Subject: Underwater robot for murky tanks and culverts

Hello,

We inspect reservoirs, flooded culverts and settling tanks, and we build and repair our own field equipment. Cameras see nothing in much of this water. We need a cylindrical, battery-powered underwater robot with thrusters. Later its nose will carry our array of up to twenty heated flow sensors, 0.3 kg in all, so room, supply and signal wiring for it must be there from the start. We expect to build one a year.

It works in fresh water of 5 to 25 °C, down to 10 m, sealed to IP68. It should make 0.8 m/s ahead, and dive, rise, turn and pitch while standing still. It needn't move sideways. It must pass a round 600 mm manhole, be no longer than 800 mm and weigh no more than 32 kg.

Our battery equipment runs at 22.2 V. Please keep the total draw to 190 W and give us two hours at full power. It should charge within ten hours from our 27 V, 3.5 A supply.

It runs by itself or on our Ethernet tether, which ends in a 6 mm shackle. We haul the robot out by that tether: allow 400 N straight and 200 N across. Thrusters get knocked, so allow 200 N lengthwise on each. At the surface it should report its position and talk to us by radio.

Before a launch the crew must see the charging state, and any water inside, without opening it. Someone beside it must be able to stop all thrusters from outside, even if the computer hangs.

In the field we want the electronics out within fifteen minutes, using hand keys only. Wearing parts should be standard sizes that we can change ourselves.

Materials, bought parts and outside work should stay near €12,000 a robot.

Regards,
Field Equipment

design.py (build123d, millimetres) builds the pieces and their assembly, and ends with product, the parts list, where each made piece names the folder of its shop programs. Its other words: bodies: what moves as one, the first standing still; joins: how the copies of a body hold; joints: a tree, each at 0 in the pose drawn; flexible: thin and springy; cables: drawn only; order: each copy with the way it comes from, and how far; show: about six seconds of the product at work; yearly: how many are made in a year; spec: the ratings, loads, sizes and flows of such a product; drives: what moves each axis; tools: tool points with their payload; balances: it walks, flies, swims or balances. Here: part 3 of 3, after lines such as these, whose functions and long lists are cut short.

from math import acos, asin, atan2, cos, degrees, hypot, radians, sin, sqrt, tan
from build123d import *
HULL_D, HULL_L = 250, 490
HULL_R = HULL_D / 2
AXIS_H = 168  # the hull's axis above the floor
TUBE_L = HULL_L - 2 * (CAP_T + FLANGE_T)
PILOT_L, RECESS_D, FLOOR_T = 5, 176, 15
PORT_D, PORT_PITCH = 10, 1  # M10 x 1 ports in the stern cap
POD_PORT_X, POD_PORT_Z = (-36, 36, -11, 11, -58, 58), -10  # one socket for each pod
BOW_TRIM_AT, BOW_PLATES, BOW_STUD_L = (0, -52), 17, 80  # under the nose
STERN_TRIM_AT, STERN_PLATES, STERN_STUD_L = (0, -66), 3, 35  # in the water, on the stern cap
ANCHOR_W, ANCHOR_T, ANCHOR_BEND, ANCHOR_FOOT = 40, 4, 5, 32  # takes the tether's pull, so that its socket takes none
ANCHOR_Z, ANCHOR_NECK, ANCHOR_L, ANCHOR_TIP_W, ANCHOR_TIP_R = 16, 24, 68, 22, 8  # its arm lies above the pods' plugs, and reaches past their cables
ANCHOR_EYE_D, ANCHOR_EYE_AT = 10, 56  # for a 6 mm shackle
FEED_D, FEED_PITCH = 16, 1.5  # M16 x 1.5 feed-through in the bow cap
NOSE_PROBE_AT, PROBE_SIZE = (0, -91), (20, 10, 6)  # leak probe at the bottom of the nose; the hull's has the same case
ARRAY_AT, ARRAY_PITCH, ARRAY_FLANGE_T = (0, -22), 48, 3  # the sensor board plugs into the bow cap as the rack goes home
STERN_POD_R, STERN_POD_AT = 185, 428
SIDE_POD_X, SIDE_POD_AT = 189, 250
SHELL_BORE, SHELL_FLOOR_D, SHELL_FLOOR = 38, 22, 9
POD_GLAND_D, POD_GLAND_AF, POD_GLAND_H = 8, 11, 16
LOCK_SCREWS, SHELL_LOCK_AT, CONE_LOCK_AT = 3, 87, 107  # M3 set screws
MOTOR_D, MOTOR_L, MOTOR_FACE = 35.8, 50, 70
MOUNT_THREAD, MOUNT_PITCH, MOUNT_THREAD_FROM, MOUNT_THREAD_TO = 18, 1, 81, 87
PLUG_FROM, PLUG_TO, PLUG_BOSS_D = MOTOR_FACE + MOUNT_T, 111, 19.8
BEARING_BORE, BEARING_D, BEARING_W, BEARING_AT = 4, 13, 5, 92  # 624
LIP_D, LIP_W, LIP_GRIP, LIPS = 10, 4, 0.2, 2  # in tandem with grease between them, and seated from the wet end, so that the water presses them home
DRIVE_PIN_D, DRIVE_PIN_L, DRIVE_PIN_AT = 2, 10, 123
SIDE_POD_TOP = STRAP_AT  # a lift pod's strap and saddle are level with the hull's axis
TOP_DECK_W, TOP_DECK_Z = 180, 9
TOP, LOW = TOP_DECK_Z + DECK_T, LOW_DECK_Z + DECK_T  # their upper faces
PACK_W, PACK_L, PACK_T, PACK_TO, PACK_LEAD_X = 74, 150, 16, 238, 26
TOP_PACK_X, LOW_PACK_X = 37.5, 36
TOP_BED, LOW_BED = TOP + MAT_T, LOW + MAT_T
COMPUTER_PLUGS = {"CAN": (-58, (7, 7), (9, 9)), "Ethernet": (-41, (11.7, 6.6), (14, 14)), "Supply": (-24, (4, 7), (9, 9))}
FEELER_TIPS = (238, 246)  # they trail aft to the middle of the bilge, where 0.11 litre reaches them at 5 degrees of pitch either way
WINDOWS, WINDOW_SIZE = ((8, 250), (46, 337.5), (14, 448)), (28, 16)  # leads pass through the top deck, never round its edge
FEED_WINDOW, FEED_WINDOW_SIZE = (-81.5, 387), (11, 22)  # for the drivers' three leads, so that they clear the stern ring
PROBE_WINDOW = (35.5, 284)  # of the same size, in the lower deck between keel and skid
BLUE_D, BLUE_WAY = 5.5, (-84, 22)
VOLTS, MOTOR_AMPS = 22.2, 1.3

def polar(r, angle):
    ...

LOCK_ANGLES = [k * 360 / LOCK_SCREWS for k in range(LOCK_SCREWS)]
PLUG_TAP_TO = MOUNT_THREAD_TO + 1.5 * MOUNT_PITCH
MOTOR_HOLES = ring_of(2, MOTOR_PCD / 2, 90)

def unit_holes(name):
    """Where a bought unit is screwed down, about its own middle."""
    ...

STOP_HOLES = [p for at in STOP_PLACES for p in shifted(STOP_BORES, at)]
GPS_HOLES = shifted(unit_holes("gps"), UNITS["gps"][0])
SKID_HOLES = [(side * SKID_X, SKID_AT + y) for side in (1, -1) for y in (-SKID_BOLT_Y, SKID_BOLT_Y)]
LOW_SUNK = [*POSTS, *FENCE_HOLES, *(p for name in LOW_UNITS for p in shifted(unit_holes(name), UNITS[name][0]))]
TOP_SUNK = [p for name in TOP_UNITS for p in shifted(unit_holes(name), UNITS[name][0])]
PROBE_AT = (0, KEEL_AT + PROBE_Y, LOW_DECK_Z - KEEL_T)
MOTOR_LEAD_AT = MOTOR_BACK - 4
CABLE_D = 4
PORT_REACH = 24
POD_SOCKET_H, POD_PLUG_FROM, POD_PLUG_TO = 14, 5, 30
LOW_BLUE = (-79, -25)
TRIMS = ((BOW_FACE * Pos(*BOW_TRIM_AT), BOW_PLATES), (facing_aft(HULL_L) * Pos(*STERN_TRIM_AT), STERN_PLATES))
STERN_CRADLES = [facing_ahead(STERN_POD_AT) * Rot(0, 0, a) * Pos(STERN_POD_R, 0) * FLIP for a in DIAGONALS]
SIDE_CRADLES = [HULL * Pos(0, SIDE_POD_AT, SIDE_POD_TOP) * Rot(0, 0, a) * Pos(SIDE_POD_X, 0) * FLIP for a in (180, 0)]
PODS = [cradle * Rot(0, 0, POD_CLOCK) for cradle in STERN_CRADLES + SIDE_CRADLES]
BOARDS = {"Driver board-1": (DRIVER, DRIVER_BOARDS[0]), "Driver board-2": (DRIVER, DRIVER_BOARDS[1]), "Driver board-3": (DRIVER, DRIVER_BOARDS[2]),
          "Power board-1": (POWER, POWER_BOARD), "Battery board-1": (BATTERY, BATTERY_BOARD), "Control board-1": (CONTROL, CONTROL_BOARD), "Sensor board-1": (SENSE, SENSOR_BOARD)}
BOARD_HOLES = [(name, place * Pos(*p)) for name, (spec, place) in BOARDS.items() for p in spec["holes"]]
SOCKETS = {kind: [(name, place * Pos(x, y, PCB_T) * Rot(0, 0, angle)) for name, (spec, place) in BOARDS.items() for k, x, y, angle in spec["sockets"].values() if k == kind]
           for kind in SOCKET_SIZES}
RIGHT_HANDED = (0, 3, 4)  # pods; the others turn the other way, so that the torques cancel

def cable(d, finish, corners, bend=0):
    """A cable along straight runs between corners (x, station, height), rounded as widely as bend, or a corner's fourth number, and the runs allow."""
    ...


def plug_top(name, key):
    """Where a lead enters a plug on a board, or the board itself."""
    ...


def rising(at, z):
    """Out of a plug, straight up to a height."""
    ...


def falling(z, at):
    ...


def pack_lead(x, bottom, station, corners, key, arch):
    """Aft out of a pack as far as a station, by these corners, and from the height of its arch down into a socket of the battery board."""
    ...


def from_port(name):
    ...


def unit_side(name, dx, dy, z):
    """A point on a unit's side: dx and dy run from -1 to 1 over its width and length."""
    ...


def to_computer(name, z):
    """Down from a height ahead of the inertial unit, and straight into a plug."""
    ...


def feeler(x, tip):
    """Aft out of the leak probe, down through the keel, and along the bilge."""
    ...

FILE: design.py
def pod_cable(k):
    """From the motor through the pod's gland and round the stern's rim to its plug."""
    side, q, tip, turn = (-1, 1)[k % 2], polar(STERN_POD_R, 45)[0], STERN_POD_AT, HULL_L + POD_PLUG_TO + 16
    if k < 2:
        loop = ([(q, tip - 30, q), (111, tip - 30, 147), (96, 445, 135, 100)], [(q, tip - 32, q), (103, tip - 32, 127), (96, 445, 127, 100)])[k]
        out = [(q, tip + MOTOR_LEAD_AT, q), *loop, (80, 490, 113, 50), (50, turn, 60, 50)]
    elif k < 4:
        out = [(q, tip + MOTOR_LEAD_AT, -q), (q, tip - 32, -q), (127, tip - 30, -97), (124, 440, -71, 60), (116, 497, -54, 30), (70, turn, -42, 40)]
    else:
        lift = SIDE_POD_TOP + POD_GLAND_H + 20
        out = [(SIDE_POD_X, SIDE_POD_AT, SIDE_POD_TOP - MOTOR_LEAD_AT), (SIDE_POD_X, SIDE_POD_AT, lift), (175, 330, lift - 22, 400), (131, 495, -4, 40), (104, turn, POD_PORT_Z)]
    plug = [(POD_PORT_X[k], y, POD_PORT_Z) for y in (turn, HULL_L + POD_PLUG_TO)]
    return cable(CABLE_D, "#9a9aa0 plastic", [*((side * x, *rest) for x, *rest in out), *plug], 16)


def motor_lead(k):
    """From a pod's socket in the stern cap to its driver."""
    driver, channel = ((1, "b"), (3, "a"), (2, "a"), (2, "b"), (1, "a"), (3, "b"))[k]
    return cable(CABLE_D, GREY, [(POD_PORT_X[k], HULL_L - PORT_REACH, POD_PORT_Z), *falling(POD_PORT_Z, plug_top(f"Driver board-{driver}", f"motor {channel}"))], 16)


def driver_feed(k):
    """Two cores of 0.5 mm2: it arches aft, drops through the window at the top deck's edge, and runs in to a driver."""
    drop, under = (FEED_WINDOW[0] - 2.3, FEED_WINDOW[1] - 4 + 5 * k), -12 + 4 * k
    start, end = plug_top("Power board-1", f"driver {k + 1}"), plug_top(f"Driver board-{k + 1}", "power")
    return cable(3, RED, [*rising(start, 53), (-76, start[1] + 17, 51), (*drop, 30), (*drop, under), *falling(under, end)])


RED, BLACK, BLUE, GREY = "#c0281e plastic", "black plastic", "#3f86b8 plastic", "grey plastic"
PACK_LEAD_D = 4  # plus and minus of 1 mm2 and the thermistor's pair, in one sleeve
POWER_PLUG, BATTERY_PLUG, CONTROL_PLUG = ({key: plug_top(name, key) for key in BOARDS[name][0]["sockets"]} for name in ("Power board-1", "Battery board-1", "Control board-1"))
BUS_IN, BUS_OUT = ([plug_top(f"Driver board-{k}", key) for k in (1, 2, 3)] for key in ("bus in", "bus out"))
PROBE_LEAD_Z = PROBE_AT[2] + PROBE_SIZE[2] / 2
SENSE_BUS = plug_top("Sensor board-1", "bus")
# Whatever is wired to the rack stays within the rings' bore
CABLES = [
    *(make(k) for k in range(6) for make in (pod_cable, motor_lead)),
    # six packs, each by its own plug; any pack may go into any socket
    pack_lead(-TOP_PACK_X, TOP_BED, 251, [(-3, 268, 60)], "a1", 60),
    pack_lead(-TOP_PACK_X, TOP_BED + PACK_T, 255, [(-11, 258, 78)], "b1", 78),
    pack_lead(TOP_PACK_X, TOP_BED, 254, [(52, 252, 58)], "a3", 58),
    pack_lead(TOP_PACK_X, TOP_BED + PACK_T, 254, [(66, 272, 60)], "b3", 62),
    pack_lead(LOW_PACK_X, LOW_BED + PACK_T, 266, [(17, 254.5, -12), (17, 254.5, 66)], "a2", 66),
    pack_lead(LOW_PACK_X, LOW_BED, 268, [(10, 254.5, -20), (10, 254.5, 80)], "b2", 76),
    cable(3.5, RED, [*rising(BATTERY_PLUG["plus"], 35), (0, 288, 35), (-20, 288, 54), *falling(54, POWER_PLUG["plus"])]),
    cable(3.5, BLACK, [*rising(BATTERY_PLUG["minus"], 35), (20, 294, 35), (-10, 294, 58), *falling(58, POWER_PLUG["minus"])]),
    *(driver_feed(k) for k in range(3)),
    # two-core leads
    cable(3, BLACK, [*from_port("charge"), *falling(62, BATTERY_PLUG["charger"])], 20),
    cable(3, BLACK, [*from_port("switch"), (-45, 390, 62), (-55, 310, 56), *falling(52, POWER_PLUG["switch"])], 15),
    cable(3, BLACK, [*rising(POWER_PLUG["computer"], 55), (-40, 300, 66), (2, 254, 66), (2, 254, -8), *to_computer("Supply", -13)]),
    cable(2, GREY, [(PROBE_SIZE[0] / 2, PROBE_AT[1], PROBE_LEAD_Z), (PROBE_WINDOW[0], PROBE_AT[1], PROBE_LEAD_Z), *rising((*PROBE_WINDOW, PROBE_LEAD_Z), -14),
                    (30, 305, 4), (20, 448, 4), (20, 448, 42), *falling(42, CONTROL_PLUG["leak"])]),
    *(feeler(x, tip) for x, tip in zip((-0.5, 0.5), FEELER_TIPS)),  # a twin lead, its tinned tips staggered so that they can't touch
    # the bus: sensor board, power board, control board, the three drivers, computer
    cable(BLUE_D, BLUE, [SENSE_BUS, (BLUE_WAY[0], *SENSE_BUS[1:]), (BLUE_WAY[0], 140, 19), (BLUE_WAY[0], 205, 29), (BLUE_WAY[0], 228, 26),
                         (POWER_PLUG["bow bus"][0], 249, POWER_PLUG["bow bus"][2]), POWER_PLUG["bow bus"]], 20),
    cable(3, GREY, [*rising(POWER_PLUG["bus"], 43), *falling(43, CONTROL_PLUG["bus in"])]),
    cable(3, GREY, [*rising(CONTROL_PLUG["bus out"], 43), (43, 337, 43), (43, 337, 0), (55, 338, -18), BUS_IN[2]]),
    *(cable(3, GREY, [*rising(BUS_OUT[k + 1], -21), *falling(-21, BUS_IN[k])]) for k in range(2)),
    cable(3, GREY, [*rising(BUS_OUT[0], -9), (-58, 262, -9), *to_computer("CAN", -9)]),
    # the tether's four cores
    cable(3, BLUE, [*from_port("tether"), (-47, 425, 4), (-47, 300, 4), (-41, 270, -8), *to_computer("Ethernet", -8)]),
    # sensors
    cable(3, GREY, [*rising(CONTROL_PLUG["inertial"], 43), (50, 333, 43), (50, 333, -8), (20, 292, -30), (4, 286, -30), unit_side("inertial", 1, 0, -30)]),
    cable(BLUE_D, BLUE, [unit_side("inertial", -1, 0.5, -30), (-83, 300, -30), (LOW_BLUE[0], 215, LOW_BLUE[1], 100), (LOW_BLUE[0], 170, LOW_BLUE[1]), (-83, 125, -21), (-83, 67, -25),
                         (-44, 67, -25), unit_side("compass", 2 / 25, -1, -25)]),
    cable(4, BLACK, [unit_side("inertial", -1, -0.5, -36), (-80, 272, -36), (-76.5, 225, -36, 100), (-76.5, 180, -30), (-78, 115, -38), (-78, 70, -36), (-46, 70, -36), unit_side("compass", 0, -1, -36)]),
    cable(2.5, GREY, [*from_port("pressure"), *falling(50, CONTROL_PLUG["pressure"])]),
    cable(2.5, GREY, [unit_side("radio", 1, 0, TOP + 5), (-24, 414, TOP + 5), (-10, 410, 44), *falling(44, CONTROL_PLUG["radio"])]),
    cable(2, BLACK, [unit_side("gps", 1, 0, 58), (40, 233, 58), (44, 256, 74), (44, 330, 74), *falling(46, CONTROL_PLUG["gps"])]),
    cable(2.5, GREY, [unit_side("stop", 0, 1, TOP + 6), (83, 232, TOP + 6), (74, 266, 44), (20, 266, 44), *falling(44, POWER_PLUG["stop"])]),
    # in the bow cap: a short ribbon from the floating socket to the feed-through, and beyond that the nose probe's lead
    cable(1, GREY, [(0, FLOOR_T + 6, ARRAY_AT[1] + 3), (0, FLOOR_T + 6, -15), (0, FLOOR_T + 10, -9), *[(0, y, 0) for y in (FLOOR_T + 10, PORT_REACH - PILOT_L)]]),
    cable(2, GREY, [(10, -8, NOSE_PROBE_AT[1]), (24, -8, NOSE_PROBE_AT[1]), (42, -8, -76), (42, -12, -20), (0, -34, 0), (0, -PILOT_L - 16, 0)]),
]


# ======== Assembly ========
def copies(name, first, last=None):
    return [f"{name}-{k}" for k in range(first, (last or first) + 1)]


def way(place, direction=(0, 0, 1)):
    """A direction of this place, in the product's frame."""
    return [round(n, 5) for n in (place * Pos(*direction)).position - place.position]


def put(names, toward=None, travel=30):
    names = [names] if isinstance(names, str) else names
    return {"put": names, "from": toward, "travel": travel} if toward else {"put": names}


def in_place(name, how):
    return {"put": [name], "in_place": how}


ABOVE, BELOW, AHEAD, ASTERN = [0, 0, 1], [0, 0, -1], [0, -1, 0], [0, 1, 0]
SOCKET_NAMES = {"bullet": "Bullet plug", "sleeve": "Bullet socket", "fine": "Switch block", "terminal": "Terminal block", "wide": "Computer block", "pack": "Pack plug",
                "vh2": "Power plug", "xh2": "Two-way plug", "xh3": "Three-way plug", "xh4": "Four-way plug", "side": "Angled plug", "array": "Array header", "lamp": "Nose lamp"}
SOLDERED = [(f"{SOCKET_NAMES[kind]}-{k}", name) for kind, places in SOCKETS.items() for k, (name, _) in enumerate(places, 1)]
SHAFTS = ["upper starboard", "upper port", "lower starboard", "lower port", "starboard lift", "port lift"]
PROPELLERS = [f"{'Right' if k in RIGHT_HANDED else 'Left'} propeller-{sum((j in RIGHT_HANDED) == (k in RIGHT_HANDED) for j in range(k + 1))}" for k in range(6)]
CRADLES = [*copies("Stern bracket", 1, 4), *copies("Side saddle", 1, 2)]
CLAMPS = ["Long clamp-1", *copies("Stern clamp", 1, 3), *copies("Side clamp", 1, 2)]

def pod_steps(k):
    n, pod = k + 1, PODS[k]
    tail, tip = way(pod), way(pod, (0, 0, -1))
    spokes = [way(pod, (*polar(1, a), 0)) for a in LOCK_ANGLES]
    return [
        {"group": f"spindle {n}", "steps": [
            put(f"Propeller shaft-{n}"), put([f"Bearing inner ring-{n}", f"Bearing outer ring-{n}"], tip, 20), put(f"Coupling-{n}", tip, 15), put(f"Coupling screw-{2 * n}", spokes[0], 8)]},
        {"group": f"drive {n}", "steps": [
            put(f"Motor mount-{n}"), put(f"@spindle {n}", tail, 25), put([f"Motor-{n}", f"Motor rotor-{n}"], tip, 20), put(copies("Motor screw", 2 * n - 1, 2 * n), tail, 12),
            put(f"Coupling screw-{2 * n - 1}", spokes[0], 12)]},
        {"group": f"guard {n}", "steps": [put(f"Guard-{n}"), *(put(f"Guard insert-{3 * k + j + 1}", spoke, 10) for j, spoke in enumerate(spokes))]},
        {"group": f"pod {n}", "steps": [
            put(f"Tail plug-{n}"), *(put(name, tail, 12) for name in copies("Lip seal", LIPS * k + 1, LIPS * n)), put(f"Pod seal-{n}", tip, 10), put(f"@drive {n}", tip, 70), put(f"Pod shell-{n}", tip, 85),
            *(put(f"Shell screw-{3 * k + j + 1}", spoke, 12) for j, spoke in enumerate(spokes)), put(f"Pod gland-{n}", tip, 12), put(f"@guard {n}", tail, 45),
            *(put(f"Guard screw-{3 * k + j + 1}", spoke, 14) for j, spoke in enumerate(spokes)),
            {"put": [f"Drive pin-{n}"], "path": [[DRIVE_PIN_L * u for u in spokes[0]], [25 * u for u in tail]]},
            put(PROPELLERS[k], tail, 20), put(f"Thrust washer-{n}", tail, 10), put(f"Propeller nut-{n}", tail, 10)]}]


def board_steps(name):
    toward = way(BOARDS[name][1])
    holes = [k for k, (owner, _) in enumerate(BOARD_HOLES, 1) if owner == name]
    screws = copies("Sensor board screw", 1, 4) if name == "Sensor board-1" else [f"Board screw-{k}" for k in holes]
    return [put([f"Board spacer-{k}" for k in holes], toward, 10), put(f"@{name}", toward, 30), put(screws, toward, 20)]


def trim_steps(n, first, toward):
    plates = copies("Trim plate", first, first + TRIMS[n - 1][1] - 1)
    return [put(name, toward, BOW_STUD_L) for name in (("Bow stud-1", "Stern stud-1")[n - 1], *plates, f"Trim washer-{n}", f"Trim nut-{n}")]


LOW_SCREWS, DECK_SCREWS = len(LOW_SUNK), len(LOW_SUNK) + len(TOP_SUNK)
# Cables are no steps: the rack is wired outside the hull, its packs last, and the pods are plugged in from outside
ORDER = [
    *(step for k in range(6) for step in pod_steps(k)),
    *({"group": name, "steps": [put(name), put([plug for plug, owner in SOLDERED if owner == name], way(place), 10)]} for name, (_, place) in BOARDS.items()),
    {"group": "fence", "steps": [put("Pack fence-1"), put(copies("Fence insert", 1, 2), BELOW, 8)]},
    *({"group": f"skid {n}", "steps": [put(f"Skid-{n}"), put(copies("Skid insert", 2 * n - 1, 2 * n), ABOVE, 8)]} for n in (1, 2)),
    {"group": "bridge", "steps": [put("Pack bridge-1"), put("Satellite receiver-1", ABOVE), put(copies("Sunk screw", DECK_SCREWS + 1, DECK_SCREWS + len(GPS_HOLES)), BELOW, 12)]},
    {"group": "middle keel", "steps": [put("Middle keel-1"), put("Leak probe-1", ABOVE), put("Probe screw-1", ABOVE, 15)]},
    {"group": "lower tray", "steps": [
        put("Lower deck-1"), in_place("Small grommet-2", "wound"), put(copies("Deck post", 1, 6), ABOVE), put(["Command computer-1", "Inertial unit-1", "Compass-1"], ABOVE, 70), put("@fence", ABOVE, 70),
        put(copies("Sunk screw", 1, LOW_SCREWS), BELOW, 12),
        put("Pack mat-1", ABOVE, 70), put("Battery pack-1", ABOVE, 70), put("Battery pack-2", ABOVE, 70), put("Pack pad-1", ABOVE, 70), in_place("Lower belt-1", "tied"),
        put(copies("Upper keel", 1, 2), BELOW), put("@middle keel", BELOW), put("Bottom keel-1", BELOW), put(copies("Keel washer", 1, 4), ABOVE), put(copies("Keel screw", 1, 4), ABOVE, 45),
        put("@skid 1", BELOW), put("@skid 2", BELOW), put(copies("Skid screw", 1, 4), ABOVE, 12),
        *(step for k in (1, 2, 3) for step in board_steps(f"Driver board-{k}"))]},
    {"group": "top tray", "steps": [
        put("Top deck-1"), *(in_place(name, "wound") for name in ("Small grommet-1", *copies("Large grommet", 1, len(WINDOWS)))),
        put(["Radio-1", "Stop sensor-1"], ABOVE), put(copies("Sunk screw", LOW_SCREWS + 1, DECK_SCREWS), BELOW, 12),
        put(copies("Pack mat", 2, 3), ABOVE), put(copies("Battery pack", 3, 4), ABOVE), put(copies("Red battery pack", 1, 2), ABOVE), in_place("Pack tie-1", "tied"), in_place("Pack strap-1", "tied"),
        put(copies("Pack stop", 1, 2), ABOVE, 40), put("@bridge", ABOVE, 40), put(copies("Stop screw", 1, len(STOP_HOLES)), ABOVE, 45)]},
    {"group": "rack", "steps": [
        put("Stern cap-1"), *(put(name, ASTERN) for name in (*copies("Pod socket", 1, 6), "Vent plug-1", "Relief valve-1", "Main switch-1", "Charging socket-1", "Tether socket-1", "Pressure sensor-1")),
        put("@lower tray", AHEAD), {"put": copies("Deck screw", 1, 2), "path": [[0, -25, 0], [0, 0, -70]]}, put("@top tray", AHEAD), put(copies("Post screw", 1, 6), ABOVE, 12),
        {"put": copies("Deck screw", 3, 4), "path": [[0, -25, 0], [0, 0, 110]]},
        *({"put": [f"{name} plug-1"], "path": [[0, inside + 0.5, 0], [-90, 0, 0]]} for name, (_, _, (inside, _)) in reversed(COMPUTER_PLUGS.items())),
        *board_steps("Power board-1"), *board_steps("Battery board-1"), *board_steps("Control board-1"), put("Rack disc-1", AHEAD), put(copies("Disc screw", 1, 4), AHEAD, 20),
        put(copies("Disc nut", 1, 4), ASTERN, 7), *board_steps("Sensor board-1")]},
    {"group": "bow ring", "steps": [put("End ring-1"), put("Tube seal-1", ASTERN, 25), put("Tube seal-2", ASTERN, 15), put("Dowel-1", AHEAD, 12)]},
    {"group": "bow cap", "steps": [put("Bow cap-1"), put("Feed-through-1", AHEAD), put("Array socket-1", ASTERN), put(copies("Array screw", 1, 2), ASTERN),
                                   put("Nose probe-1", AHEAD), put("Nose probe screw-1", AHEAD), put("Nose seal-1", AHEAD)]},
    put("End ring-2"), put("Tube seal-3", AHEAD, 25), put("Tube seal-4", AHEAD, 15), put("Dowel-2", ASTERN, 12),
    put(copies("Tie rod", 1, 4), AHEAD, 10), put(copies("Rod screw", 5, 8), ASTERN, 50), put(copies("Guide rail", 1, 2), AHEAD, 10), put("Hull tube-1", AHEAD, TUBE_L + 10),
    put("@bow ring", AHEAD), put(copies("Wave washer", 1, 4), AHEAD), put(copies("Rod screw", 1, 4), AHEAD, 50),
    put("Cap seal-1", AHEAD), put("@bow cap", AHEAD), put(copies("Cap screw", 1, 8), AHEAD, 40),
    put("Cap seal-2", ASTERN), put("@rack", ASTERN, HULL_L), put(copies("Cap screw", 9, 16), ASTERN, 40),
    *trim_steps(1, 1, AHEAD), put("Nose-1", AHEAD, BOW_STUD_L), put(copies("Nose screw", 1, 8), AHEAD, 80), *trim_steps(2, BOW_PLATES + 1, ASTERN),
    put(copies("Bracket arm", 1, 4), ASTERN), put(copies("Arm screw", 1, 8), ASTERN, 20), put(copies("Stern bracket", 1, 4), AHEAD), put(copies("Bracket screw", 1, 8), AHEAD),
    in_place("Band liner-1", "wound"), put("Side saddle-1", [-1, 0, 0]), put("Side saddle-2", [1, 0, 0]), in_place("Hull band-1", "opened"),
    *(step for k, cradle in enumerate(STERN_CRADLES + SIDE_CRADLES) for step in (put(f"@pod {k + 1}", way(cradle, (1, 0, 0)), 50), in_place(CLAMPS[k], "opened"))),
    put(copies("Pod plug", 1, 6), ASTERN, 15), put("Tether anchor-1", ASTERN), put(copies("Anchor screw", 1, 2), ASTERN, 15),
]


def made(name, material, finish, **more):
    return {name: {"folder": name.lower().replace(" ", "_"), "material": material, "finish": finish, **more}}


def thread(male, d, pitch, start, end, at=(0, 0)):
    return {"male": male, "d": d, "pitch": pitch, "from": [*at, start], "to": [*at, end]}


def fitting(name, grams, finish, d=PORT_D, pitch=PORT_PITCH):
    return {"bought": name, "finish": finish, "material": "stainless steel 316", "grams": grams, "threads": [thread(True, d, pitch, 0, -12)]}


def boxed(key, name, grams, finish):
    return {"bought": name, "finish": finish, "material": "ABS", "grams": grams, "threads": [thread(False, 3, 0.5, 0, 7, p) for p in unit_holes(key)]}


def screw(name):
    return {"bought": name, "finish": "stainless steel", "material": "stainless steel 316"}


def worm_clamp(name, grams):
    return {"bought": f"worm-drive hose clamp {name}, stainless", "finish": "stainless steel", "material": "stainless steel 316", "grams": grams, "flexible": True}


def connector(name, finish, grams):
    return {"bought": name, "finish": finish, "material": "brass C360" if finish == "gold" else "PA6", "grams": grams}


def run(*turns):
    """Turns of the six propellers, counted the way that each pushes the hull ahead or up: toward its pod's tip, against the joint's axis."""
    return {name: 360 * n * (-1 if k in RIGHT_HANDED else 1) for k, (name, n) in enumerate(zip(SHAFTS, turns))}


YELLOW, CREAM, ALU, STEEL = "#e3b900", "#e8dcb8 plastic", "aluminium 6061-T6", "stainless steel 316"
MOTOR = "brushed DC motor 36 x 50 mm, 24 V 21 W, 5000 rpm at 0.04 N m, 4 mm shaft"
PACK = {"bought": "lithium polymer pack 2S 7.4 V 10 Ah, with protection circuit for series use, a 4.2 V balancing shunt on each cell, and 10 kohm thermistor", "material": "PP", "grams": 420}
POD_THREAD = (PORT_D, PORT_PITCH, POD_PLUG_FROM, POD_SOCKET_H - 1)

product = {
    "name": "A six-thruster research submarine",
    "yearly": 1,
    # Rod screws at the bow, motor screws and coupling screws have a nylon locking patch. Motor mounts (3 N m, metal on metal) and trim studs are set with threadlocker.
    "pieces": {
        **made("Hull tube", "acrylic", "clear"),
        **made("Nose", "PVC", f"{YELLOW} paint"),
        **made("Bow cap", ALU, "aluminium"),
        **made("Stern cap", ALU, "aluminium"),
        **made("End ring", ALU, "aluminium"),
        **made("Tie rod", STEEL, "stainless steel"),
        **made("Guide rail", ALU, "black anodised"),
        **made("Pod shell", "acetal (POM)", f"{YELLOW} plastic"),
        **made("Tail plug", ALU, "#5c5c5c anodised", threads=[thread(False, MOUNT_THREAD, MOUNT_PITCH, PLUG_FROM, PLUG_TAP_TO)]),
        **made("Motor mount", ALU, "aluminium", threads=[thread(True, MOUNT_THREAD, MOUNT_PITCH, MOUNT_THREAD_FROM, MOUNT_THREAD_TO)]),
        **made("Coupling", "stainless steel 303", "stainless steel"),
        **made("Propeller shaft", STEEL, "stainless steel"),
        **made("Guard", "PA12", CREAM),
        **made("Right propeller", "PA12", "#b9ae92 plastic"),
        **made("Left propeller", "PA12", "#b9ae92 plastic"),
        **made("Stern bracket", "PA12", CREAM),
        **made("Bracket arm", STEEL, "stainless steel"),
        **made("Tether anchor", STEEL, "stainless steel"),
        **made("Side saddle", "PA12", CREAM),
        **made("Band liner", "rubber EPDM", "black rubber"),
        **made("Top deck", "aluminium 5052-H32", "aluminium"),
        **made("Lower deck", "aluminium 5052-H32", "aluminium"),
        **made("Rack disc", "acetal (POM)", "black plastic"),
        **made("Upper keel", "stainless steel 304", "black paint"),
        **made("Middle keel", "stainless steel 304", "black paint"),
        **made("Bottom keel", "stainless steel 304", "black paint"),
        **made("Trim plate", STEEL, "stainless steel"),
        **made("Skid", "PA12", BLACK),
        **made("Pack stop", "PA12", BLACK),
        **made("Pack bridge", "PA12", BLACK),
        **made("Pack fence", "PA12", CREAM),
        **made("Pack mat", "rubber EPDM", "black rubber"),
        **made("Pack pad", "foam", "dark grey foam"),
        **made("Power board", "FR4", "green"),
        **made("Battery board", "FR4", "green"),
        **made("Control board", "FR4", "green"),
        **made("Driver board", "FR4", "green"),
        **made("Sensor board", "FR4", "green"),
        "Tube seal": {"bought": "ORING 225x4", "material": "silicone", "finish": "#cfcfcf plastic"},
        "Cap seal": {"bought": "ORING 220x3", "material": "rubber NBR"},
        "Nose seal": {"bought": "ORING 206x3", "material": "rubber NBR"},
        "Pod seal": {"bought": "ORING 33x2.5", "material": "rubber NBR"},
        "Lip seal": {"bought": "pressure shaft seal 5 x 10 x 4, NBR, short lip with stainless spring, 5 bar at 4500 rpm", "material": "rubber NBR", "finish": "black rubber", "grams": 0.5},
        "Bearing outer ring": {"bought": "BEARING 624", "material": "stainless steel 420"},
        "Bearing inner ring": {"bought": "BEARING 624", "material": "stainless steel 420"},
        "Motor": {"bought": MOTOR, "finish": "zinc steel", "material": "steel DC01", "grams": 105, "threads": [thread(False, 3, 0.5, MOTOR_FACE, MOTOR_FACE - 5.5, p) for p in MOTOR_HOLES]},
        "Motor rotor": {"bought": MOTOR, "finish": "copper", "material": "steel C45", "grams": 60},
        "Dowel": screw("ISO2338 4x12"),
        "Rod screw": screw("ISO4762 M4x20"),
        "Cap screw": screw("ISO4762 M5x25"),
        "Nose screw": screw("ISO4762 M5x25"),
        "Arm screw": screw("ISO4762 M4x14"),
        "Anchor screw": screw("ISO4762 M5x12"),
        "Bracket screw": screw("ISO4762 M3x20"),
        "Deck screw": screw("ISO4762 M4x10"),
        "Disc screw": screw("ISO4762 M4x16"),
        "Disc nut": screw("ISO10511 M4"),
        "Post screw": screw("ISO4762 M3x8"),
        "Probe screw": screw("ISO4762 M3x12"),
        "Board screw": screw("ISO4762 M3x12"),
        "Sensor board screw": screw("ISO4762 M3x16"),
        "Keel screw": screw("ISO4762 M6x40"),
        "Keel washer": screw("ISO7089 M6"),
        "Bow stud": screw(f"ROD M5x{BOW_STUD_L}"),
        "Stern stud": screw(f"ROD M5x{STERN_STUD_L}"),
        "Trim washer": screw("ISO7089 M5"),
        "Trim nut": screw("ISO10511 M5"),
        "Skid screw": screw("ISO4762 M3x8"),
        "Stop screw": screw("ISO4762 M3x12"),
        "Array screw": screw("ISO4762 M3x8"),
        "Nose probe screw": screw("ISO4762 M3x12"),
        "Drive pin": screw("ISO2338 2x10"),
        "Thrust washer": screw("ISO7089 M4"),
        "Wave washer": screw("DIN137 M4"),
        "Sunk screw": screw("ISO10642 M3x8"),
        "Motor screw": screw("ISO10642 M3x8"),
        "Coupling screw": screw("ISO4026 M3x3"),
        "Shell screw": screw("ISO4026 M3x6"),
        "Guard screw": screw("ISO4026 M3x6"),
        "Guard insert": {"bought": "INSERT M3x4"},
        "Fence insert": {"bought": "INSERT M3x4"},
        "Skid insert": {"bought": "INSERT M3x4"},
        "Propeller nut": screw("ISO10511 M4"),
        "Deck post": {"bought": "hexagon spacer M3 x 60, tapped at both ends", "finish": "nickel", "material": "brass C360", "grams": 12,
                      "threads": [thread(False, 3, 0.5, 0, 9), thread(False, 3, 0.5, TOP_DECK_Z - LOW, TOP_DECK_Z - LOW - 9)]},
        "Board spacer": {"bought": "round spacer 6 x 3.2 x 7", "finish": "white plastic", "material": "PA6", "grams": 0.2},
        "Pod gland": {"bought": "cable gland M8 with sealing ring, IP68, for 4 mm cable", "finish": "nickel", "material": "brass C360", "grams": 9, "threads": [thread(True, POD_GLAND_D, 1.25, 0, -SHELL_FLOOR)]},
        "Pod socket": {**fitting("wet-mate 2-pole bulkhead socket M10 x 1 with O-ring, 30 V 5 A", 16, "stainless steel"),
                       "threads": [thread(True, PORT_D, PORT_PITCH, 0, -12), thread(True, *POD_THREAD)]},
        "Pod plug": {"bought": "wet-mate 2-pole cable plug, keyed, with locking sleeve M10 x 1, 30 V 5 A", "finish": "black plastic", "material": "acetal (POM)", "grams": 5,
                     "threads": [thread(False, *POD_THREAD)]},
        "Relief valve": fitting("pressure relief valve M10 x 1 with O-ring, opens outward at 0.3 bar", 24, "stainless steel"),
        "Tether socket": fitting("sealed 4-pole Ethernet bulkhead socket M10 x 1 with O-ring and cap", 28, "blue plastic"),
        "Feed-through": fitting("sealed 26-way bulkhead connector M16 x 1.5 with O-ring", 45, "stainless steel", FEED_D, FEED_PITCH),
        "Vent plug": fitting("vent and vacuum test plug M10 x 1 with O-ring", 20, "stainless steel"),
        "Main switch": fitting("sealed rotary switch M10 x 1 with O-ring, 30 V 5 A", 30, "red plastic"),
        "Charging socket": fitting("sealed 2-pole bulkhead socket M10 x 1 with O-ring and cap, 30 V 5 A", 28, "black plastic"),
        "Pressure sensor": fitting("water pressure sensor 0 to 3 bar, M10 x 1 with O-ring, 5 V 0.05 W", 22, "stainless steel"),
        "Long clamp": worm_clamp("60-110 x 8", 22),
        "Stern clamp": worm_clamp("50-70 x 8", 17),
        "Side clamp": worm_clamp("60-80 x 8", 18),
        "Hull band": worm_clamp("60-325 x 8", 55),
        "Battery pack": {**PACK, "finish": "#c8c8c4 plastic"},
        "Red battery pack": {**PACK, "finish": RED},
        "Small grommet": {"bought": "rubber edging strip for 3 mm sheet, 57 long", "finish": "black rubber", "material": "rubber EPDM", "grams": 0.5},
        "Large grommet": {"bought": "rubber edging strip for 3 mm sheet, 80 long", "finish": "black rubber", "material": "rubber EPDM", "grams": 0.6},
        "Pack tie": {"bought": "cable tie 4 x 430", "finish": "white plastic", "material": "PA6", "grams": 2, "flexible": True},
        "Pack strap": {"bought": "hook-and-loop strap 25 x 450", "finish": "#9b9b98 fabric", "material": "fabric", "grams": 7},
        "Lower belt": {"bought": "hook-and-loop strap 22 x 450", "finish": "#5a4420 fabric", "material": "fabric", "grams": 6},
        "Command computer": boxed("computer", "embedded computer with Ethernet and a terminated CAN port, 9 to 36 V 5 W, in its case", 260, "#8d8d8a paint"),
        "Inertial unit": boxed("inertial", "inertial unit, three gyroscopes and accelerometers, 5 V 0.5 W", 95, "black plastic"),
        "Compass": boxed("compass", "three-axis compass, 5 V 0.2 W", 55, "black plastic"),
        "Radio": boxed("radio", "radio modem 868 MHz with stub aerial, 5 V 0.3 W", 18, "#d8d4c4 plastic"),
        "Satellite receiver": boxed("gps", "GPS receiver with patch aerial, 5 V 0.2 W", 20, "black plastic"),
        "Stop sensor": boxed("stop", "omnipolar Hall proximity sensor, normally closed, 3 mT on its side face, 5 V 0.03 W", 6, "black plastic"),
        "Nose probe": {"bought": "leak probe with a tinned comb, 3 to 15 V", "finish": "blue plastic", "material": "ABS", "grams": 3},
        "Nose lamp": {"bought": "two-colour LED 5 mm, red and green, diffused", "finish": "white plastic", "material": "acrylic", "grams": 0.3},
        "Leak probe": {"bought": "leak probe with a limp twin feeler lead, 100 long, 3 to 5 V", "finish": "blue plastic", "material": "ABS", "grams": 4},
        "CAN plug": connector("Micro-Fit 3.0 4-way keyed and latched cable plug, 5 A", "black plastic", 1),
        "Ethernet plug": connector("RJ45 latched cable plug with boot", "blue plastic", 2),
        "Supply plug": connector("Micro-Fit 3.0 2-way keyed and latched cable plug, 5 A", "black plastic", 0.6),
        "Bullet plug": connector("gold bullet pin 4 mm for a board, with its lead's sleeved socket, 40 A", "gold", 3),
        "Bullet socket": connector("gold bullet socket 4 mm for a board, with its lead's pin, 40 A", "gold", 3),
        "Pack plug": connector("Mini-Fit Jr. 2 x 3-way keyed and latched header with plug, 9 A a pin", "white plastic", 5),
        "Switch block": connector("pluggable terminal block MC 2-pole 3.81 mm with header, 8 A", "#1f8a4c plastic", 3),
        "Computer block": connector("pluggable terminal block GMSTB 2-pole 7.62 mm with header, 12 A", "#1f8a4c plastic", 6),
        "Terminal block": connector("pluggable terminal block MSTB 2-pole 5.08 mm with header, 12 A", "#1f8a4c plastic", 5),
        "Power plug": connector("JST VH 2-way header with plug, 10 A", "white plastic", 1.5),
        "Two-way plug": connector("JST XH 2-way header with plug, 3 A", "white plastic", 0.5),
        "Three-way plug": connector("JST XH 3-way header with plug, 3 A", "white plastic", 0.7),
        "Four-way plug": connector("JST XH 4-way header with plug, 3 A", "white plastic", 0.9),
        "Angled plug": connector("JST XH 5-way side-entry header with plug, 3 A", "white plastic", 1),
        "Array header": connector("26-way blind-mate box header, 2.54 mm, 1 A", "black plastic", 4),
        "Array socket": connector("26-way blind-mate panel socket, 2.54 mm, 1 A, floating 1.5 mm each way, with 4 mm of wipe", "black plastic", 7),
    },
    "bodies": {"hull": [], **{f"{name} spindle": [f"Motor rotor-{n}", f"Coupling-{n}", *copies("Coupling screw", 2 * n - 1, 2 * n), f"Propeller shaft-{n}", f"Bearing inner ring-{n}",
                                                  f"Drive pin-{n}", f"Thrust washer-{n}", PROPELLERS[n - 1], f"Propeller nut-{n}"] for n, name in enumerate(SHAFTS, 1)}},
    "joins": [
        *([f"Dowel-{n}", f"End ring-{n}", "press"] for n in (1, 2)),  # m6 in H7, and shut in by the cap; drawn at its nominal size
        # The knurled inserts are melted in
        *([f"Guard insert-{k + 1}", f"Guard-{k // LOCK_SCREWS + 1}", "press"] for k in range(6 * LOCK_SCREWS)),
        *([f"Fence insert-{n}", "Pack fence-1", "press"] for n in (1, 2)),
        *([f"Skid insert-{k + 1}", f"Skid-{k // 2 + 1}", "press"] for k in range(len(SKID_HOLES))),
        *([f"Lip seal-{k + 1}", f"Tail plug-{k // LIPS + 1}", "press"] for k in range(6 * LIPS)),
        *([f"Bearing inner ring-{n}", f"Propeller shaft-{n}", "press"] for n in range(1, 7)),  # k5, between shoulder and coupling; drawn at its nominal size
        *([clamp, held, "clamp"] for k, clamp in enumerate(CLAMPS) for held in (f"Pod shell-{k + 1}", CRADLES[k])),
        *(["Hull band-1", held, "clamp"] for held in ("Band liner-1", "Side saddle-1", "Side saddle-2")),
        ["Band liner-1", "Hull tube-1", "glue"],  # its adhesive back only places it, and the band's tension holds it
        *([f"Pack mat-{n}", deck, "glue"] for n, deck in enumerate(("Lower deck-1", "Top deck-1", "Top deck-1"), 1)),
        *([tie, held, "tie"] for tie in ("Pack tie-1", "Pack strap-1") for held in ("Top deck-1", "Red battery pack-1", "Red battery pack-2")),
        *(["Lower belt-1", held, "tie"] for held in ("Lower deck-1", "Pack pad-1")),
        *([f"{name} plug-1", "Command computer-1", "snap"] for name in COMPUTER_PLUGS),
        *([plug, owner, "solder"] for plug, owner in SOLDERED),
    ],
    "joints": [{"name": name, "type": "hinge", "on": "hull", "moves": f"{name} spindle", "at": list((pod * Pos(0, 0, BEARING_AT)).position), "axis": way(pod)} for name, pod in zip(SHAFTS, PODS)],
    # Direct drive. 7 N of thrust from the ducted 45 mm propeller takes 0.035 N m at 4300 rpm, and the seals 0.005: 1.3 A at 22.2 V.
    # The drivers limit the current to 2.5 A, which gives the peak, and measure each motor's: one that takes over 1.5 A for 2 s is fouled, and is switched off
    "drives": [{"joint": name, "by": [f"Motor-{n}", f"Motor rotor-{n}"], "rated": 0.04, "peak": 0.08, "speed": 25800, "brake": False} for n, name in enumerate(SHAFTS, 1)],
    "tools": [{"on": "Nose-1", "at": [0, -HULL_R, AXIS_H], "payload_kg": 0.3}],  # where the twenty flow sensors are to go; this nose carries none yet
    "balances": True,  # it swims; ashore it lies on its bow and the lower pods, 5 degrees nose down
    # Rails
    #   22.2 V, 20 Ah: each pack has a keyed plug on the battery board, which makes two strings of three. Each string has a 10 A fuse and an ideal diode,
    #     so that neither can feed the other. Two leads go on to the power board's bullets, its 15 A fuse and its current sensor.
    #   Charging, from a supply of 27 V and 3.5 A: stern socket, 5 A fuse, a cut-off of two transistors, the battery board's charger, and a diode to each string.
    #     The charger gives 3 A up to 25.0 V (25.2 at most), which it reads behind the diodes. It ends at 0.3 A, after some 7.5 hours, and at the latest after 9.3.
    #     A pack under 4 C or over 45 C, or a thermistor that is open or shorted, halts the charger and opens the cut-off. Three lamps show through the tube.
    #     The cut-off keeps the socket's pins dead, the packs' shunts hold back a cell that runs ahead, and the relief valve lets gas out.
    #   Switched 22.2 V, 2 A fuse: through the stern's main switch to the computer, the relay's coil, the 5 V converter and, by the upper blue cable, the sensor board.
    #   Motor 22.2 V, 7.8 A rated, 15 A peak: through the 16 A relay and a soft-start transistor, which keeps the inrush to 5 A and is a second cut-off;
    #     then through a 5 A fuse, a terminal block and a red two-core lead to each driver board.
    #   5 V, 1 A: from the converter to the stop sensor, and along the four-core CAN bus: control board, drivers 3, 2 and 1, computer.
    #   Each driver makes its own 5 V from the motor rail, and the control board its own 3.3 V.
    #   The sensor board makes its own 5 V, a filtered 15 V, a quiet 5 V and a 4.096 V reference.
    # Bus: on every board CANH and CANL pass a 24 V TVS array at the socket before they reach the transceiver.
    # Motors (no brakes, no encoders), each by its grey two-core cable and a plug on the stern cap: driver 1 upper starboard and starboard lift,
    #   driver 2 both lower pods, driver 3 upper port and port lift.
    # Sensors: inertial unit, pressure sensor, leak probe, radio and satellite receiver each by a lead to the control board; the compass by the lower blue cable and a black one
    #   to the inertial unit; nose probe and flow sensors by the feed-through and the floating socket to the sensor board.
    #   The sensor board reports the nose probe on the bus, and the control board's lamp shows it through the tube: green for dry, red for wet, dark if no report comes.
    # Links: dived, it runs by itself or on a tether, which is shackled to the anchor and plugged into the stern's socket. Tether, bus and supply each end in
    #   a latched plug on the computer. Radio and satellite receiver serve at the surface only,
    #   where the lift pods' 14 N hold the tube's crown some 20 mm out of the water.
    # Stop: the main switch, the watchdog on the bus and the stop sensor each open both relay and transistor, which cuts all six drives.
    #   A 20 x 10 mm magnet on the tube's port side, at station 150, gives the sensor 9 mT. That, or a broken lead, sets a latch which only the main switch resets.
    # The boards' programs, the watchdog and the motors' trip among them, are left out
    "cables": CABLES,
    "order": ORDER,
    "show": [
        {"move": run(0, 0, 0, 0, -3, -3), "seconds": 1, "steady": True},
        {"move": run(4, 4, 4, 4, -4, -4), "seconds": 1.5, "steady": True},
        {"move": run(7, 1, 7, 1, -4, -4), "seconds": 1, "steady": True},
        {"move": run(8, 2, 10, 4, -3, -5), "seconds": 1, "steady": True},
        {"move": run(11, 5, 13, 7, 1, -1), "seconds": 1.5, "steady": True},
    ],
    # Keel and trim plates leave it about 1.5 N light and level, with its centre of mass 13 mm under that of buoyancy. It is sized for 10 m of water
    "spec": {"grams": 32000, "volts": VOLTS, "watts": 190, "ip": 68, "run_hours": 2,
             "loads": [{"on": "Pod shell-1", "newtons": 200, "way": [0, 1, 0]}, {"joint": SHAFTS[0], "newton_metres": 0.08},
                       # The boat hauled out by its tether, and checked across the anchor's arm
                       *({"on": "Tether anchor-1", "newtons": newtons, "way": toward, "at": [0, HULL_L + ANCHOR_EYE_AT, AXIS_H + ANCHOR_Z + ANCHOR_T / 2]}
                         for newtons, toward in ((400, ASTERN), (200, ABOVE)))]},
}
